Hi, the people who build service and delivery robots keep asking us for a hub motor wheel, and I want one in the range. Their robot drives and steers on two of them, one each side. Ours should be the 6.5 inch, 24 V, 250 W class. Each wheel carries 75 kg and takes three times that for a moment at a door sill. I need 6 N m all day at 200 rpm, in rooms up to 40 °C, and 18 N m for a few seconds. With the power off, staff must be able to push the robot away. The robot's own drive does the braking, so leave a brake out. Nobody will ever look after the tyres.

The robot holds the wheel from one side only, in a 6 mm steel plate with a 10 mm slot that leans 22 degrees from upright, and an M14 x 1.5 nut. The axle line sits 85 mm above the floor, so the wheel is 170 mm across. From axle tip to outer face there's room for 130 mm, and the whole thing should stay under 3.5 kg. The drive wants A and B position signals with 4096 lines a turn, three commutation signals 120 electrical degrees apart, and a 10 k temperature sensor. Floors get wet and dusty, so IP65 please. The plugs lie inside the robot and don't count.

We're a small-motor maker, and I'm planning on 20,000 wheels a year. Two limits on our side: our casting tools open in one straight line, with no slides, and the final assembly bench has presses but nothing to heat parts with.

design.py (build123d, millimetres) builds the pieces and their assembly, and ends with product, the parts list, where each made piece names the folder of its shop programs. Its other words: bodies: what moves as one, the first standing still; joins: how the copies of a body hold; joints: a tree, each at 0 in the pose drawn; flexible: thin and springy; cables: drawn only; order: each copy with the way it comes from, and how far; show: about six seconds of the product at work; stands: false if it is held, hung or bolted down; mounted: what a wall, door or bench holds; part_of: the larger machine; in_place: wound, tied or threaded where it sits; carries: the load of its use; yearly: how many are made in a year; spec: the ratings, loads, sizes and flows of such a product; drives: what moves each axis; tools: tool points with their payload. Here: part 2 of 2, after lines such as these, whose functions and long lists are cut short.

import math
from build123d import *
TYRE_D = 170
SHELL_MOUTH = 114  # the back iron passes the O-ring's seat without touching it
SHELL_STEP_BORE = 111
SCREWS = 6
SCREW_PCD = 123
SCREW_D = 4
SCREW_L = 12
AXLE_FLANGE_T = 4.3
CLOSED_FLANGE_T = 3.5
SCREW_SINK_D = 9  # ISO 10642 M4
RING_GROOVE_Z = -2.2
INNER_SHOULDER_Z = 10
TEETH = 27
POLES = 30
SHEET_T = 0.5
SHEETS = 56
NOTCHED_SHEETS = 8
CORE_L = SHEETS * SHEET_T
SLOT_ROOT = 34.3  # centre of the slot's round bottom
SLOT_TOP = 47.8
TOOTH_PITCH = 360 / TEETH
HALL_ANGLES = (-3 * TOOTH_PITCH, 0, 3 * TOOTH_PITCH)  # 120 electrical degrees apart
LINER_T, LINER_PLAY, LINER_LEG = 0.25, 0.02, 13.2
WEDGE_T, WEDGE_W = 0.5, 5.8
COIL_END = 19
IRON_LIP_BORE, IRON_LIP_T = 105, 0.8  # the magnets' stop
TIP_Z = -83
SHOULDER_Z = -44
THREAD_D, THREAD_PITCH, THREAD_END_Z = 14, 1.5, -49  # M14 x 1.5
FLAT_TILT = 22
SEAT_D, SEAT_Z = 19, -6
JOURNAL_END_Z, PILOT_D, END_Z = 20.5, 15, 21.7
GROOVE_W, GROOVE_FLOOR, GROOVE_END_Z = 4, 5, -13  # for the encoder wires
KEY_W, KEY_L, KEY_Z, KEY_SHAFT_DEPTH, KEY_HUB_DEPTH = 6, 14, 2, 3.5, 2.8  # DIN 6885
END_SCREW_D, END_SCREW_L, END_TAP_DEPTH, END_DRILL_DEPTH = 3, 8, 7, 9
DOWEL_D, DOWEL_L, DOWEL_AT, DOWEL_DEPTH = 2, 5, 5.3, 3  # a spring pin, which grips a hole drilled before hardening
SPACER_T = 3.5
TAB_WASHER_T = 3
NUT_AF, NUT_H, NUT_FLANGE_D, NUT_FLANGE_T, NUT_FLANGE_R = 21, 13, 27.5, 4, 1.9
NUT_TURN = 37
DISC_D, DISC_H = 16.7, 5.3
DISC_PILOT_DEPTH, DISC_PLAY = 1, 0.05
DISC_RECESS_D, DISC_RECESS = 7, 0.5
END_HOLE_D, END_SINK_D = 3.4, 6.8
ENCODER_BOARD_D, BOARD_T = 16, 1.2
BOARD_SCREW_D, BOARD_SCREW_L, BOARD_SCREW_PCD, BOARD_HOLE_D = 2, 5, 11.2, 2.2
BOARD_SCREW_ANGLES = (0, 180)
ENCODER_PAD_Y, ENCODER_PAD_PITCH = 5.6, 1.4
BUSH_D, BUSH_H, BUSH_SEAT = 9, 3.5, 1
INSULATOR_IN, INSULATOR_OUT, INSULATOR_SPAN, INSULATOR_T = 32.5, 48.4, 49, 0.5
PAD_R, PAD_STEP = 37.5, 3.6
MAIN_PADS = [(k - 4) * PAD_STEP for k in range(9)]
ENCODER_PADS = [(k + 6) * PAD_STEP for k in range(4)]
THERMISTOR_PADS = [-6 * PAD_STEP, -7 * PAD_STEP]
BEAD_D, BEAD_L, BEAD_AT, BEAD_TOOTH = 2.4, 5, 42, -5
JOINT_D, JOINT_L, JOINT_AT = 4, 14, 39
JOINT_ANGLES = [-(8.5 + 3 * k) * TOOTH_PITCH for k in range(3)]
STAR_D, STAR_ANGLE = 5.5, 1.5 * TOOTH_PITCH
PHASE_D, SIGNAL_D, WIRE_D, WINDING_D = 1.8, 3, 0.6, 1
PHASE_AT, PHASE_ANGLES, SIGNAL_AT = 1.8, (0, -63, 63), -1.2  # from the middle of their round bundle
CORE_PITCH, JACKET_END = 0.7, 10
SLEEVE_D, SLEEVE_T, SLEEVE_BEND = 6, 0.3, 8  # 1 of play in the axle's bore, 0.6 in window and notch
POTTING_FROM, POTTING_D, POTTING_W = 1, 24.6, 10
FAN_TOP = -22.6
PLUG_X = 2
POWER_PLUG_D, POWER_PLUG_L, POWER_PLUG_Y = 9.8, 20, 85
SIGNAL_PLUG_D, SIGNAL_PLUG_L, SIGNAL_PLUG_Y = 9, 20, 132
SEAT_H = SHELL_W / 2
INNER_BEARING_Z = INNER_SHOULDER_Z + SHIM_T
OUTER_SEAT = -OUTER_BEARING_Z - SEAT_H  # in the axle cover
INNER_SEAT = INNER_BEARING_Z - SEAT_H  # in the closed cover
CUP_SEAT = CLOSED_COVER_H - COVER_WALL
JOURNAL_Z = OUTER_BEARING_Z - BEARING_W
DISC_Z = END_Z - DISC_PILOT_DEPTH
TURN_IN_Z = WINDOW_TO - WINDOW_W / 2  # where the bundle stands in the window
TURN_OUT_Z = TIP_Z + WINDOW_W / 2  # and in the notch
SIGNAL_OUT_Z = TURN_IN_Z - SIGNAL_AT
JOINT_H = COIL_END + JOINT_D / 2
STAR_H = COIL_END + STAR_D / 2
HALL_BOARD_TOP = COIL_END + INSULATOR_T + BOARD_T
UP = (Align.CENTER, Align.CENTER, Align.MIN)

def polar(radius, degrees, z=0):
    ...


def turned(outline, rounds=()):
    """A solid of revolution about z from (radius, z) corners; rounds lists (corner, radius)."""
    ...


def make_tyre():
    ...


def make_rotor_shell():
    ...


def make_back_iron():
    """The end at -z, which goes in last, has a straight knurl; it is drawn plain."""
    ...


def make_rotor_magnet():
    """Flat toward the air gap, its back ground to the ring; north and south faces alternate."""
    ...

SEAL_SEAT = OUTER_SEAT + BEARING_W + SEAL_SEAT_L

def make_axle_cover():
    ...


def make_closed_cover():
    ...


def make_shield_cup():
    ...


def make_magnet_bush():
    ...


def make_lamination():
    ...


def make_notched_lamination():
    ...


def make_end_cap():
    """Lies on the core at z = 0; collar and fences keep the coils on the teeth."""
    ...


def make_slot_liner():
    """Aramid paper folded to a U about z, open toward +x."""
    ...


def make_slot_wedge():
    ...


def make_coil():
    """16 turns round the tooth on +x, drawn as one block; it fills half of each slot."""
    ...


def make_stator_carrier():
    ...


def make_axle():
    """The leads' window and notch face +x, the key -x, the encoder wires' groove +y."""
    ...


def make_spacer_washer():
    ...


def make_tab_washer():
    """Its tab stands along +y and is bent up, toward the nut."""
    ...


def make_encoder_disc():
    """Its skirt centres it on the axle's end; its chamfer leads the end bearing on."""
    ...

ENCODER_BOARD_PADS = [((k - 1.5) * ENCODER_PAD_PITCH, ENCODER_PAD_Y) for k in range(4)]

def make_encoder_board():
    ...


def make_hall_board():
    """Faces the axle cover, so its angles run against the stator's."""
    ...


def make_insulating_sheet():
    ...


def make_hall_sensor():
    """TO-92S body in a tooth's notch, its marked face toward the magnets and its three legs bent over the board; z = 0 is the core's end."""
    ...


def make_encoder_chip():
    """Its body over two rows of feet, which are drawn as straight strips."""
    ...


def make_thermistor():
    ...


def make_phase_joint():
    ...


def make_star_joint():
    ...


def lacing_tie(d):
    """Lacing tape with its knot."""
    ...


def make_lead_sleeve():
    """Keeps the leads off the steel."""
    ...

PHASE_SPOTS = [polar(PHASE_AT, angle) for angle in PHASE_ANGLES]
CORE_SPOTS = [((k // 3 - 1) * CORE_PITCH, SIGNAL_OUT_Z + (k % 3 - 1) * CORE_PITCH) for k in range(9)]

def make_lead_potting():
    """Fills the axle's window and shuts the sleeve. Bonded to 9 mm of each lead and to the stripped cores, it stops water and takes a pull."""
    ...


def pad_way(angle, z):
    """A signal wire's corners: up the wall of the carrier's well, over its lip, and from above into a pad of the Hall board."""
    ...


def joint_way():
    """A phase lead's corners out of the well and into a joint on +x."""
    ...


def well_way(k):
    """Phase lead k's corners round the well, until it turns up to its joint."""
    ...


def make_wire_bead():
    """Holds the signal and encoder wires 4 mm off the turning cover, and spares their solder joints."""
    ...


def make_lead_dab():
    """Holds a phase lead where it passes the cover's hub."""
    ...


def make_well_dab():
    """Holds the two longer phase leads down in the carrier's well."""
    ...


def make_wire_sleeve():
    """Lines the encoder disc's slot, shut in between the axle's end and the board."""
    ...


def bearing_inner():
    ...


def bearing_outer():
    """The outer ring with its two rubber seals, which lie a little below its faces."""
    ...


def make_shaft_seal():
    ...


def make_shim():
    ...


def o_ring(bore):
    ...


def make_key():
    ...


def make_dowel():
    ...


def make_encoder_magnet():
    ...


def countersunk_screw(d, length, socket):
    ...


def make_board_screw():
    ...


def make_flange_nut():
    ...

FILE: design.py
def round_plug(d, length, pin_d, pins):
    """An overmoulded plug along z with a key in its shroud; the leads enter at z = 0."""
    r, mouth = d / 2, length - 7
    with BuildPart(mode=Mode.PRIVATE) as plug:
        add(turned([(0, 0), (r - 1.5, 0), (r, 6), (r, length - 0.4), (r - 0.4, length), (0, length)]))
        with BuildSketch(Plane.XY.offset(mouth)):
            Circle(r - 1)
            with Locations((1 - r, 0)):
                Rectangle(1.4, 1.2, mode=Mode.SUBTRACT)
        extrude(amount=length, mode=Mode.SUBTRACT)
        with Locations(*[at + Vector(0, 0, mouth) for at in pins]):
            Cylinder(pin_d / 2, 5, align=UP)
    return plug.part


def make_power_plug():
    return round_plug(POWER_PLUG_D, POWER_PLUG_L, 1.8, [polar(2, 120 * k) for k in range(3)])


def make_signal_plug():
    return round_plug(SIGNAL_PLUG_D, SIGNAL_PLUG_L, 0.5, [polar(2.3, 22.5 + 45 * k) for k in range(8)] + [polar(0.8, 90), polar(0.8, 270)])


# ======== Places

CENTRE = Vector(0, 0, TYRE_D / 2)
STATOR = Plane(CENTRE, x_dir=(0, math.cos(math.radians(FLAT_TILT)), -math.sin(math.radians(FLAT_TILT))), z_dir=(1, 0, 0))
ROTOR = Plane(CENTRE, x_dir=(0, -1, 0), z_dir=(1, 0, 0))


def fixed(z=0, angle=0):
    return STATOR.location * Rot(0, 0, angle) * Pos(0, 0, z)


def turning(z=0, angle=0):
    return ROTOR.location * Rot(0, 0, angle) * Pos(0, 0, z)


FLIP = Rot(180, 0, 0)  # the piece's z points toward the nut
AXLE_SIDE = turning(-SEAT_H) * FLIP
CLOSED_SIDE = turning(SEAT_H)
SLOT_ANGLES = [(k + 0.5) * TOOTH_PITCH for k in range(TEETH)]
SCREW_PLACES = [Pos(polar(SCREW_PCD / 2, k * 360 / SCREWS)) for k in range(SCREWS)]
JOINT_PLACES = [fixed(-JOINT_H, angle) * FLIP * Pos(JOINT_AT, 0) for angle in JOINT_ANGLES]
STAR_PLACE = fixed(STAR_H, STAR_ANGLE) * Pos(JOINT_AT, 0)


# ======== Wiring


def spot(radius, degrees, z):
    return STATOR.from_local_coords(polar(radius, degrees, z))


def local(x, y, z, degrees=0):
    return STATOR.from_local_coords(Vector(x, y, z).rotate(Axis.Z, degrees))


def lead(d, finish, corners, radii=()):
    """A cable on the fixed link along straights between corners, bent to radii or else to 3.05 diameters."""
    ways = [(b - a).normalized() for a, b in zip(corners, corners[1:])]
    points = [(corners[0], ways[0])]
    for k, (corner, before, after) in enumerate(zip(corners[1:], ways, ways[1:])):
        radius, half = max([3.05 * d, *radii[k:k + 1]]), math.radians(before.get_angle(after)) / 2
        if half > 1e-3:
            reach, bulge = radius * math.tan(half), radius / math.cos(half) - radius
            points.append((corner - before * reach, before))
            points += [(corner + (after - before).normalized() * bulge, (before + after).normalized())] * (half > 0.4)
            points.append((corner + after * reach, after))
    points.append((corners[-1], ways[-1]))
    return {"d": d, "finish": finish, "through": [["stator", [round(v, 3) for v in at], [round(v, 4) for v in way]] for at, way in points]}


def beside(corners, start):
    """The corners of a cable that runs beside the given ones from start."""
    ways, path = [(b - a).normalized() for a, b in zip(corners, corners[1:])], [start]
    for corner, before, after in zip(corners[1:], ways, ways[1:] + ways[-1:]):
        mitre = before + after
        path.append(path[-1] + before * ((corner - path[-1]).dot(mitre) / before.dot(mitre)))
    return path


def lane(radius, first, last, z, step):
    count = math.ceil(abs(last - first) / step)
    return [spot(radius, first + (last - first) * k / count, z) for k in range(count + 1)]


def on_stator(corners, degrees=0):
    return [local(*corner, degrees) for corner in corners]


LEAD_BEND = 20
# The bundle's middle: from the window along the bore, out of the notch, and down behind the wheel
HARNESS = [local(JACKET_END, 0, TURN_IN_Z), local(0, 0, TURN_IN_Z), local(0, 0, TURN_OUT_Z), local(11.5, 0, TURN_OUT_Z),
           CENTRE + Vector(TURN_OUT_Z, 50, 0), CENTRE + Vector(-32, 97, 0), Vector(-12, 132, 70), Vector(-12, 132, 46)]


def from_plug(d, finish, plug, x, y, inside):
    """A lead from its plug through the axle, at x, y from the bundle's middle, and on along the corners inside."""
    drop = HARNESS[-1].X
    run = beside([*HARNESS, Vector(drop, plug.Y, 24), Vector(drop, plug.Y, plug.Z), plug], local(JACKET_END, y, TURN_IN_Z - x))
    return lead(d, finish, [*reversed(run[1:]), *inside], (9.2, 10, 10, LEAD_BEND, LEAD_BEND, LEAD_BEND, 10, SLEEVE_BEND - x, SLEEVE_BEND - x))


def phase_lead(k, colour):
    at = PHASE_SPOTS[k]
    turn = local(POTTING_D / 2 + 7.3 + at.Y, at.Y, TURN_IN_Z - at.X)
    plug = Vector(PLUG_X, POWER_PLUG_Y, POWER_PLUG_D / 2)
    return from_plug(PHASE_D, colour + " plastic", plug, at.X, at.Y, [turn, *on_stator(well_way(k)), *on_stator(joint_way(), JOINT_ANGLES[k])])


def signal_cable():
    return from_plug(SIGNAL_D, "black plastic", Vector(PLUG_X, SIGNAL_PLUG_Y, SIGNAL_PLUG_D / 2), SIGNAL_AT, 0, [local(JACKET_END, 0, SIGNAL_OUT_Z)])


def signal_core(k, colour):
    y, z = CORE_SPOTS[k]
    return lead(WIRE_D, colour + " plastic", [local(JACKET_END, y, z), local(15, y, z), *on_stator(pad_way(MAIN_PADS[k], z))])


def encoder_wire(k, colour):
    (x, y), top, z = ENCODER_BOARD_PADS[k], DISC_Z + DISC_H, GROOVE_END_Z + 3 + k * CORE_PITCH
    groove = 0.6 * x
    return lead(WIRE_D, colour + " plastic", [local(x, y, top), local(x, y, top - 0.8), local(groove, y, END_Z + 0.6), local(groove, y, z),
                                              local(groove, 14, z), *on_stator(pad_way(ENCODER_PADS[k], z))])


def thermistor_wire(k, colour):
    r, bead, low, high = BEAD_AT + 0.8 * k - 0.4, BEAD_TOOTH * TOOTH_PITCH, -COIL_END - BEAD_D / 2, FAN_TOP
    pad = THERMISTOR_PADS[1 - k]
    return lead(WIRE_D, colour + " plastic", [local(r, BEAD_L / 2, low, bead), local(r, BEAD_L, low, bead), spot(r, -50, high), spot(r, pad - 6, high),
                                           spot(PAD_R, pad, high), spot(PAD_R, pad, -HALL_BOARD_TOP)])


def phase_winding(k):
    """From the phase's joint through three groups of three coils to the star point. The middle coil of each group is wound the other way round."""
    angle, first = JOINT_ANGLES[k], JOINT_ANGLES[k] - 1.5 * TOOTH_PITCH
    coils = [first + (9 * group + n) * TOOTH_PITCH for group in range(3) for n in range(3)]
    over, star = COIL_END + 1, JOINT_AT + 1.1 * (k - 1)
    paths = [[local(JOINT_AT, -JOINT_L / 2, -JOINT_H, angle), local(JOINT_AT, -JOINT_L / 2 - 2, -JOINT_H, angle), spot(JOINT_AT + 2, first + 1, -COIL_END)]]
    for n, (a, b) in enumerate(zip(coils, coils[1:])):
        if n % 3 < 2:
            paths.append([spot(43.5, a, COIL_END), spot(43.5, (a + b) / 2, over + 0.6), spot(43.5, b, COIL_END)])
        else:
            paths.append([spot(36, a, COIL_END), *lane(32.6 + 1.2 * k, a + 10, b - 10, over, 20), spot(36, b, COIL_END)])
    paths.append([spot(star, coils[-1], COIL_END), *lane(star, coils[-1] - 6, STAR_ANGLE + 18, over, 20), local(star, JOINT_L / 2, STAR_H, STAR_ANGLE)])
    return [lead(WINDING_D, "copper", path) for path in paths]


def copies(name, count):
    return [f"{name}-{k + 1}" for k in range(count)]


if __name__ == "__main__":
    lamination_plain, lamination_notched = make_lamination(), make_notched_lamination()
    end_cap, liner, wedge, coil = make_end_cap(), make_slot_liner(), make_slot_wedge(), make_coil()
    magnet, hall_sensor, joint, tie = make_rotor_magnet(), make_hall_sensor(), make_phase_joint(), lacing_tie(JOINT_D)
    dab = make_lead_dab()
    cover_screw, board_screw = countersunk_screw(SCREW_D, SCREW_L, 2.5), make_board_screw()
    assembly = Compound(children=[
        fixed() * make_axle(),  # Axle-1
        fixed(KEY_Z) * Pos(KEY_SHAFT_DEPTH - SEAT_D / 2, 0) * Rot(0, -90, 0) * make_key(),  # Key-1
        fixed() * make_stator_carrier(),  # Stator carrier-1
        *[fixed(k * SHEET_T - CORE_L / 2) * lamination_notched for k in range(NOTCHED_SHEETS)],  # Notched lamination
        *[fixed(k * SHEET_T - CORE_L / 2) * lamination_plain for k in range(NOTCHED_SHEETS, SHEETS)],  # Lamination
        fixed(-CORE_L / 2) * FLIP * end_cap,  # End cap-1
        fixed(CORE_L / 2) * end_cap,  # End cap-2
        *[fixed(0, angle) * Pos(SLOT_ROOT, 0) * liner for angle in SLOT_ANGLES],  # Slot liner
        *[fixed(0, k * TOOTH_PITCH) * coil for k in range(TEETH)],  # Coil
        *[fixed(0, angle) * Plane.YZ.offset(SLOT_TOP - WEDGE_T - LINER_PLAY).location * wedge for angle in SLOT_ANGLES],  # Slot wedge
        fixed(-COIL_END) * FLIP * make_insulating_sheet(),  # Insulating sheet-1
        fixed(-COIL_END - INSULATOR_T) * FLIP * make_hall_board(),  # Hall board-1
        *[fixed(-CORE_L / 2, angle) * FLIP * hall_sensor for angle in HALL_ANGLES],  # Hall sensor
        fixed(-COIL_END - BEAD_D / 2, BEAD_TOOTH * TOOTH_PITCH) * Pos(BEAD_AT, 0) * make_thermistor(),  # Thermistor-1
        *[place * joint for place in JOINT_PLACES],  # Phase joint
        *[place * tie for place in JOINT_PLACES],  # Phase tie
        STAR_PLACE * make_star_joint(),  # Star joint-1
        STAR_PLACE * lacing_tie(STAR_D),  # Star tie-1
        fixed() * make_lead_sleeve(),  # Lead sleeve-1
        fixed() * make_lead_potting(),  # Lead potting-1
        fixed() * make_wire_bead(),  # Wire bead-1
        *[fixed(0, angle) * dab for angle in JOINT_ANGLES],  # Lead dab
        fixed() * make_well_dab(),  # Well dab-1
        fixed(JOURNAL_Z) * bearing_inner(),  # Axle bearing inner ring-1
        fixed(INNER_SHOULDER_Z) * make_shim(),  # Shim-1
        fixed(INNER_BEARING_Z) * bearing_inner(),  # End bearing inner ring-1
        fixed(END_Z - DOWEL_DEPTH) * Pos(0, -DOWEL_AT) * make_dowel(),  # Dowel-1
        fixed(DISC_Z) * make_encoder_disc(),  # Encoder disc-1
        fixed(DISC_Z + DISC_PILOT_DEPTH) * Pos(0, ENCODER_PAD_Y) * make_wire_sleeve(),  # Wire sleeve-1
        fixed(DISC_Z + DISC_H - DISC_RECESS - (END_SINK_D / 2 - 1.12 * END_SCREW_D)) * countersunk_screw(END_SCREW_D, END_SCREW_L, 2),  # Disc screw-1
        fixed(DISC_Z + DISC_H) * make_encoder_board(),  # Encoder board-1
        fixed(DISC_Z + DISC_H + BOARD_T) * make_encoder_chip(),  # Encoder chip-1
        *[fixed(DISC_Z + DISC_H + BOARD_T, angle) * Pos(BOARD_SCREW_PCD / 2, 0) * board_screw for angle in BOARD_SCREW_ANGLES],  # Board screw
        fixed(SHOULDER_Z) * FLIP * make_spacer_washer(),  # Spacer washer-1
        fixed(SHOULDER_Z - SPACER_T, 180) * FLIP * make_tab_washer(),  # Tab washer-1
        fixed(SHOULDER_Z - SPACER_T - TAB_WASHER_T, NUT_TURN) * FLIP * make_flange_nut(),  # Flange nut-1
        Pos(PLUG_X, POWER_PLUG_Y, POWER_PLUG_D / 2) * Rot(0, 90, 0) * make_power_plug(),  # Power plug-1
        Pos(PLUG_X, SIGNAL_PLUG_Y, SIGNAL_PLUG_D / 2) * Rot(0, 90, 0) * make_signal_plug(),  # Signal plug-1
        turning() * make_rotor_shell(),  # Rotor shell-1
        turning() * make_back_iron(),  # Back iron-1
        *[turning(-IRON_LIP_T / 2, k * 360 / POLES) * magnet for k in range(POLES)],  # Rotor magnet
        turning() * make_tyre(),  # Tyre-1
        AXLE_SIDE * make_axle_cover(),  # Axle cover-1
        AXLE_SIDE * Pos(0, 0, SEAL_SEAT) * FLIP * make_shaft_seal(),  # Shaft seal-1
        AXLE_SIDE * Pos(0, 0, OUTER_SEAT) * bearing_outer(),  # Axle bearing outer ring-1
        AXLE_SIDE * Pos(0, 0, RING_GROOVE_Z) * o_ring(SHELL_MOUTH),  # Axle cover ring-1
        CLOSED_SIDE * make_closed_cover(),  # Closed cover-1
        CLOSED_SIDE * Pos(0, 0, INNER_SEAT) * bearing_outer(),  # End bearing outer ring-1
        CLOSED_SIDE * Pos(0, 0, CUP_SEAT) * FLIP * make_shield_cup(),  # Shield cup-1
        CLOSED_SIDE * Pos(0, 0, CUP_SEAT + BUSH_SEAT) * FLIP * make_magnet_bush(),  # Magnet bush-1
        CLOSED_SIDE * Pos(0, 0, CUP_SEAT + BUSH_SEAT - BUSH_H) * make_encoder_magnet(),  # Encoder magnet-1
        CLOSED_SIDE * Pos(0, 0, RING_GROOVE_Z) * o_ring(SHELL_STEP_BORE),  # Closed cover ring-1
        *[side * place * Pos(0, 0, flange - (SCREW_SINK_D / 2 - 1.12 * SCREW_D)) * cover_screw for side, flange in ((AXLE_SIDE, AXLE_FLANGE_T), (CLOSED_SIDE, CLOSED_FLANGE_T)) for place in SCREW_PLACES],  # Cover screw
    ])

STACK = copies("Notched lamination", NOTCHED_SHEETS) + copies("Lamination", SHEETS - NOTCHED_SHEETS)
COILS, LINERS, WEDGES = copies("Coil", TEETH), copies("Slot liner", TEETH), copies("Slot wedge", TEETH)
MAGNETS, COVER_SCREWS = copies("Rotor magnet", POLES), copies("Cover screw", 2 * SCREWS)
HALL_SENSORS, JOINTS, TIES = copies("Hall sensor", 3), copies("Phase joint", 3), copies("Phase tie", 3)
SEALANT = ["Wire bead-1", "Well dab-1", *copies("Lead dab", 3)]
NUT_END, CLOSED_END = [-1, 0, 0], [1, 0, 0]


def coil_at(angle):
    return COILS[round(angle / TOOTH_PITCH) % TEETH]


def put(names, way, travel):
    return {"put": [names] if isinstance(names, str) else names, "from": list(way), "travel": travel}


LACING_TIE = {"bought": "braided aramid lacing tape 2.5 mm, class F, 155 C", "material": "aramid", "finish": "white plastic", "grams": 0.1, "flexible": True}
POTTING = {"bought": "polyurethane potting sealant, 130 C", "material": "polyurethane", "finish": "white rubber"}
WIRE_SEALANT = {"bought": "two-part neutral-cure silicone sealant, 180 C", "material": "silicone", "finish": "white rubber"}

product = {
    "name": "6.5 inch servo hub motor wheel",
    "yearly": 20000,
    "part_of": "service robot with differential drive",
    "stands": False,
    "mounted": ["Axle-1"],
    "pieces": {
        "Tyre": {"folder": "tyre", "material": "rubber NR", "finish": "black rubber"},
        "Rotor shell": {"folder": "rotor_shell", "material": "aluminium A380", "finish": "aluminium"},
        "Axle cover": {"folder": "axle_cover", "material": "aluminium A380", "finish": "#b4b4b6 paint"},
        "Closed cover": {"folder": "closed_cover", "material": "aluminium A380", "finish": "#b4b4b6 paint"},
        "Back iron": {"folder": "back_iron", "material": "mild steel S235", "finish": "bright steel"},
        "Shield cup": {"folder": "shield_cup", "material": "steel DC01", "finish": "zinc steel"},
        "Magnet bush": {"folder": "magnet_bush", "material": "brass C360", "finish": "brass"},
        "Axle": {"folder": "axle", "material": "alloy steel 42CrMo4", "finish": "blackened steel",
                 "threads": [{"male": True, "d": THREAD_D, "pitch": THREAD_PITCH, "from": [0, 0, TIP_Z], "to": [0, 0, THREAD_END_Z]}]},
        "Stator carrier": {"folder": "stator_carrier", "material": "aluminium A380", "finish": "aluminium"},
        "Lamination": {"folder": "lamination", "material": "electrical steel M400-50A", "finish": "grey steel"},
        "Notched lamination": {"folder": "notched_lamination", "material": "electrical steel M400-50A", "finish": "grey steel"},
        "End cap": {"folder": "end_cap", "material": "PPS-GF40", "finish": "#d8d4c0 plastic"},
        "Slot liner": {"folder": "slot_liner", "material": "aramid paper", "finish": "white plastic", "flexible": True},
        "Slot wedge": {"folder": "slot_wedge", "material": "aramid paper", "finish": "white plastic"},
        "Insulating sheet": {"folder": "insulating_sheet", "material": "aramid paper", "finish": "white plastic"},
        "Hall board": {"folder": "hall_board", "material": "FR4", "finish": "green plastic"},
        "Encoder board": {"folder": "encoder_board", "material": "FR4", "finish": "green plastic"},
        "Encoder disc": {"folder": "encoder_disc", "material": "aluminium 6061-T6", "finish": "aluminium"},
        "Spacer washer": {"folder": "spacer_washer", "material": "steel C45", "finish": "blackened steel"},  # hardened to 45 HRC; zinc plating can make it brittle
        "Tab washer": {"folder": "tab_washer", "material": "steel DC01", "finish": "zinc steel"},
        "Coil": {"bought": "enamelled copper wire 4 x 0.53 mm, class F, 16 turns of the 24 V 250 W motor winding", "material": "copper", "finish": "copper", "grams": 10.6},
        "Rotor magnet": {"bought": "motor magnet NdFeB N38SH 28 x 10.58 x 2.75, nickel plated", "material": "neodymium", "finish": "nickel", "grams": 5.9},
        "Encoder magnet": {"bought": "MAGNET 6x2.5"},  # grade N35SH, magnetised across its diameter
        "Hall sensor": {"bought": "Hall latch SS41F, TO-92S, 5 V", "material": "epoxy", "finish": "black plastic", "grams": 0.12},
        "Encoder chip": {"bought": "magnetic encoder chip MT6835, TSSOP-16", "material": "epoxy", "finish": "black plastic", "grams": 0.06},
        "Thermistor": {"bought": "NTC thermistor 10 k, epoxy bead", "material": "epoxy", "finish": "black plastic", "grams": 0.1},
        "Phase joint": {"bought": "crimp butt splice 1.5 mm2, 19 A, in glass-braid sleeve", "material": "copper", "finish": "#e8e0c8 plastic", "grams": 0.6},
        "Star joint": {"bought": "closed-end crimp splice 2.5 to 4 mm2, 37 A, in glass-braid sleeve", "material": "copper", "finish": "#e8e0c8 plastic", "grams": 1.1},  # takes 2.65 mm2
        "Phase tie": LACING_TIE,
        "Star tie": LACING_TIE,
        "Lead sleeve": {"bought": "acrylic-coated glass sleeve 6 x 0.3, class F, 155 C", "material": "glass fabric", "finish": "black plastic", "grams": 0.6, "flexible": True},
        "Wire sleeve": {"bought": "silicone glass sleeve 5 mm, class H", "material": "silicone", "finish": "white rubber", "grams": 0.03},
        "Lead potting": {**POTTING, "grams": 0.7},
        "Wire bead": {**WIRE_SEALANT, "grams": 0.7},
        "Lead dab": {**WIRE_SEALANT, "grams": 0.3},
        "Well dab": {**WIRE_SEALANT, "grams": 0.1},
        "Axle bearing inner ring": {"bought": "BEARING 6003"},
        "Axle bearing outer ring": {"bought": "BEARING 6003"},
        "End bearing inner ring": {"bought": "BEARING 6003"},
        "End bearing outer ring": {"bought": "BEARING 6003"},
        "Shaft seal": {"bought": "rotary shaft seal 17 x 30 x 7, type AS, nbr", "material": "rubber", "finish": "black rubber", "grams": 7.4},
        "Shim": {"bought": "shim ring 17 x 24 x 1, steel, DIN 988", "material": "steel", "finish": "bright steel", "grams": 1.7},
        "Axle cover ring": {"bought": "ORING 111x1.5"},
        "Closed cover ring": {"bought": "ORING 108x1.5"},
        "Key": {"bought": "parallel key DIN6885 A 6 x 6 x 14, steel C45", "material": "steel C45", "finish": "bright steel", "grams": 3.6},
        "Dowel": {"bought": "slotted spring pin ISO 8752 2 x 5, heavy duty, 2.82 kN", "material": "spring steel", "finish": "oiled spring steel", "grams": 0.07, "flexible": True},
        "Cover screw": {"bought": "ISO10642 M4x12"},
        "Disc screw": {"bought": "ISO10642 M3x8"},
        "Board screw": {"bought": "ISO7045 M2x5"},  # A4, which leaves the encoder's field alone
        "Flange nut": {"bought": "hub axle nut M14 x 1.5 with flange, class 8, zinc plated", "material": "steel, class 8", "finish": "zinc steel", "grams": 27,
                       "threads": [{"male": False, "d": THREAD_D, "pitch": THREAD_PITCH, "from": [0, 0, 0], "to": [0, 0, NUT_H]}]},
        "Power plug": {"bought": "keyed round motor plug 9.8 mm, overmoulded, 3 poles, 15 A, 30 A peak", "material": "TPU", "finish": "black plastic", "grams": 2},
        "Signal plug": {"bought": "keyed round signal plug 9 mm, overmoulded, snap-in, 10 poles", "material": "TPU", "finish": "black plastic", "grams": 1.5},
    },
    "bodies": {
        "stator": ["Axle-1"],
        "rotor": ["Rotor shell-1", "Back iron-1", *MAGNETS, "Tyre-1", "Axle cover-1", "Shaft seal-1", "Axle bearing outer ring-1", "Axle cover ring-1",
                  "Closed cover-1", "End bearing outer ring-1", "Shield cup-1", "Magnet bush-1", "Encoder magnet-1", "Closed cover ring-1", *COVER_SCREWS],
    },
    "joins": [
        ["Stator carrier-1", "Axle-1", "press"],
        *[[sheet, "Stator carrier-1", "press"] for sheet in STACK],
        *[[a, b, "glue"] for a, b in zip(STACK, STACK[1:])],  # bonding varnish
        ["End cap-1", STACK[0], "glue"],
        ["End cap-2", STACK[-1], "glue"],
        *[[coil, "End cap-1", "tie"] for coil in COILS],
        *[[liner, coil, "glue"] for liner, coil in zip(LINERS, COILS)],  # impregnating varnish
        *[[wedge, liner, "glue"] for wedge, liner in zip(WEDGES, LINERS)],
        ["Insulating sheet-1", "Coil-1", "glue"],
        ["Hall board-1", "Insulating sheet-1", "glue"],
        *[[sensor, "Hall board-1", "solder"] for sensor in HALL_SENSORS],
        ["Encoder chip-1", "Encoder board-1", "solder"],
        *[[sensor, STACK[3], "glue"] for sensor in HALL_SENSORS],
        ["Thermistor-1", coil_at(BEAD_TOOTH * TOOTH_PITCH), "glue"],
        *[[joint, coil_at(angle + TOOTH_PITCH / 2), "glue"] for joint, angle in zip(JOINTS + ["Star joint-1"], JOINT_ANGLES + [STAR_ANGLE])],  # varnish
        *[[tie, joint, "tie"] for tie, joint in zip(TIES + ["Star tie-1"], JOINTS + ["Star joint-1"])],  # each tie also passes round the coil's end
        ["Lead sleeve-1", "Lead potting-1", "glue"],
        ["Lead potting-1", "Axle-1", "glue"],
        *[[dab, "Stator carrier-1", "glue"] for dab in SEALANT],
        ["Dowel-1", "Axle-1", "press"],
        ["Back iron-1", "Rotor shell-1", "press"],  # knurled
        *[[magnet, "Back iron-1", "glue"] for magnet in MAGNETS],
        ["Tyre-1", "Rotor shell-1", "press"],  # stretched on, keyed, and squeezed between the flanges
        ["Tyre-1", "Rotor shell-1", "glue"],
        ["Shaft seal-1", "Axle cover-1", "press"],
        ["Axle bearing outer ring-1", "Axle cover-1", "press"],
        ["End bearing outer ring-1", "Closed cover-1", "press"],
        ["Shield cup-1", "Closed cover-1", "glue"],
        ["Magnet bush-1", "Closed cover-1", "glue"],
        ["Encoder magnet-1", "Magnet bush-1", "glue"],
    ],
    "joints": [{"name": "wheel", "type": "hinge", "on": "stator", "moves": "rotor", "at": list(CENTRE), "axis": [1, 0, 0]}],
    # 27 teeth, 30 poles, 144 turns, 0.32 ohm (hot) and 0.9 mH a phase: 6 N m at 7 A, 18 N m at 23 A for seconds, teeth at 1.7 T.
    # 6 N m at 200 rpm takes 21 V with the inductance, of the 22.8 that the drive gives from 24 V. Its copper loses 51 W through the covers and
    # the axle, and the class F winding runs 100 K over the air; at a crawl it would reach 115 K, and the drive turns the current down.
    "drives": [{"joint": "wheel", "by": ["Coil-1", "Rotor magnet-1"], "rated": 6, "peak": 18, "speed": 1200, "brake": False}],
    "tools": [{"on": "Rotor shell-1", "at": list(CENTRE), "payload_kg": 75}],
    "carries": [{"on": ["Tyre-1"], "newtons": 750, "way": [0, 0, 1]}],
    # The servo drive, with its fused 24 V battery and the stop button that cuts its power stage, is the robot's.
    # Motor rail: 24 V three-phase from that drive, 7 A rated, 23 A peak: power plug, three 1 mm2 leads in thin-wall TPE-E, 150 C, to which the
    #   potting bonds (yellow U, green V, blue W), phase joints, nine coils a phase, star joint. There is no brake; the drive brakes electrically.
    # Sensor rail: 5 V, 50 mA from that drive: signal plug, nine cores of 0.05 mm2, cores and jacket in the same TPE-E as the phase leads, Hall board (red +5 V, black ground).
    #   Hall latches U, V, W: each in a middle tooth of its phase, on the Hall board; blue, green and yellow cores to the drive's commutation inputs.
    #   Encoder MT6835: four wires in the axle's groove to the Hall board; purple A and white B to the drive's counter.
    #   Thermistor: two wires to the Hall board; brown and grey cores to the drive, which turns the current down from 140 C and cuts out at 150.
    "cables": [
        *[phase_lead(k, colour) for k, colour in enumerate(("yellow", "green", "blue"))],
        *[wire for k in range(3) for wire in phase_winding(k)],
        signal_cable(),
        *[signal_core(k, colour) for k, colour in enumerate(("brown", "grey", "green", "red", "blue", "black", "yellow", "purple", "white"))],
        *[encoder_wire(k, colour) for k, colour in enumerate(("white", "purple", "black", "red"))],
        *[thermistor_wire(k, colour) for k, colour in enumerate(("grey", "brown"))],
    ],
    "order": [
        {"group": "core", "steps": [{"put": STACK[:1]}, *[put(sheet, CLOSED_END, 5) for sheet in STACK[1:]]]},
        {"group": "wound stator", "steps": [
            {"put": ["Stator carrier-1"]},
            put("@core", CLOSED_END, 35),
            put("End cap-1", NUT_END, 10),
            put("End cap-2", CLOSED_END, 10),
            put(LINERS, CLOSED_END, 40),
            *[{"put": [coil], "in_place": "wound"} for coil in COILS],
            put(WEDGES, CLOSED_END, 40)]},
        {"group": "magnet ring", "steps": [
            {"put": ["Rotor shell-1"]},
            put("Back iron-1", NUT_END, 40),
            *[put(magnet, NUT_END, 40) for magnet in MAGNETS],  # each down to the lip and against the one before
            put("Tyre-1", CLOSED_END, 50)]},  # on wet polyurethane adhesive, its bore buffed and primed
        {"group": "axle lid", "steps": [
            {"put": ["Axle cover-1"]},
            put("Shaft seal-1", CLOSED_END, 30),
            put(["Axle bearing inner ring-1", "Axle bearing outer ring-1"], CLOSED_END, 30),  # cold, by its outer ring, with retaining compound
            put("Axle cover ring-1", CLOSED_END, 10)]},
        {"group": "closed lid", "steps": [
            {"put": ["Closed cover-1"]},
            put("Shield cup-1", NUT_END, 30),
            put("Magnet bush-1", NUT_END, 30),
            put("Encoder magnet-1", NUT_END, 30),
            put(["End bearing inner ring-1", "End bearing outer ring-1"], NUT_END, 30),  # likewise
            put("Closed cover ring-1", NUT_END, 15)]},
        {"group": "encoder", "steps": [
            {"put": ["Encoder board-1"]},
            put("Encoder chip-1", CLOSED_END, 5)]},  # soldered on, then set to 4096 lines
        {"put": ["Axle-1"]},
        {"put": ["Lead sleeve-1"], "in_place": "threaded"},  # with the leads in it, drawn through the bare axle
        put(["Power plug-1", "Signal plug-1"], CLOSED_END, 20),
        {"put": ["Lead potting-1"], "in_place": "poured"},
        put("Key-1", -STATOR.x_dir, 15),
        put("@wound stator", CLOSED_END, 50),
        put("Insulating sheet-1", NUT_END, 10),
        put("Hall board-1", NUT_END, 10),  # its wires are soldered in and trimmed flush before it is laid down
        put(HALL_SENSORS, NUT_END, 15),
        put("Thermistor-1", NUT_END, 10),
        put(JOINTS, NUT_END, 10),
        put("Star joint-1", CLOSED_END, 10),
        {"put": [*TIES, "Star tie-1"], "in_place": "tied"},
        {"put": SEALANT, "in_place": "poured"},
        put("Dowel-1", CLOSED_END, 10),
        put("Encoder disc-1", CLOSED_END, 10),
        put("Disc screw-1", CLOSED_END, 15),  # 0.6 N m
        put("Wire sleeve-1", CLOSED_END, 10),
        put("@encoder", CLOSED_END, 10),
        put(copies("Board screw", len(BOARD_SCREW_ANGLES)), CLOSED_END, 10),
        put("@magnet ring", CLOSED_END, 60),  # on a guide, against the magnets' pull
        put("@axle lid", NUT_END, 75),  # the leads lie straight until the nut is on, and a thimble guards the seal's lip
        put(COVER_SCREWS[:SCREWS], NUT_END, 20),  # 2 N m; all screws and the nut get threadlocker
        put("Shim-1", CLOSED_END, 25),  # picked by the depth from the shell's face to the axle's shoulder
        put("@closed lid", CLOSED_END, 30),
        put(COVER_SCREWS[SCREWS:], CLOSED_END, 20),
        put("Spacer washer-1", NUT_END, 45),
        put("Tab washer-1", NUT_END, 45),
        put("Flange nut-1", NUT_END, 40),  # 40 N m once the chassis plate is on; its slot takes the torque at the flats
    ],
    "show": [{"move": {"wheel": 720}, "seconds": 3}, {"move": {"wheel": 630}, "seconds": 0.8}, {"move": {"wheel": 540}, "seconds": 0.8}, {"move": {"wheel": 0}, "seconds": 2}],
    "spec": {
        "grams": 3100,
        "size": [118, None, TYRE_D],
        "volts": 24,
        "watts": 250,  # the class of such wheels; rated torque and speed give 126 W at the tread
        "ip": 65,  # the housing; the plugs lie inside the robot
        "mates": [["Axle-1", "M14x1.5"]],
        "loads": [{"joint": "wheel", "newton_metres": 18}],
    },
}
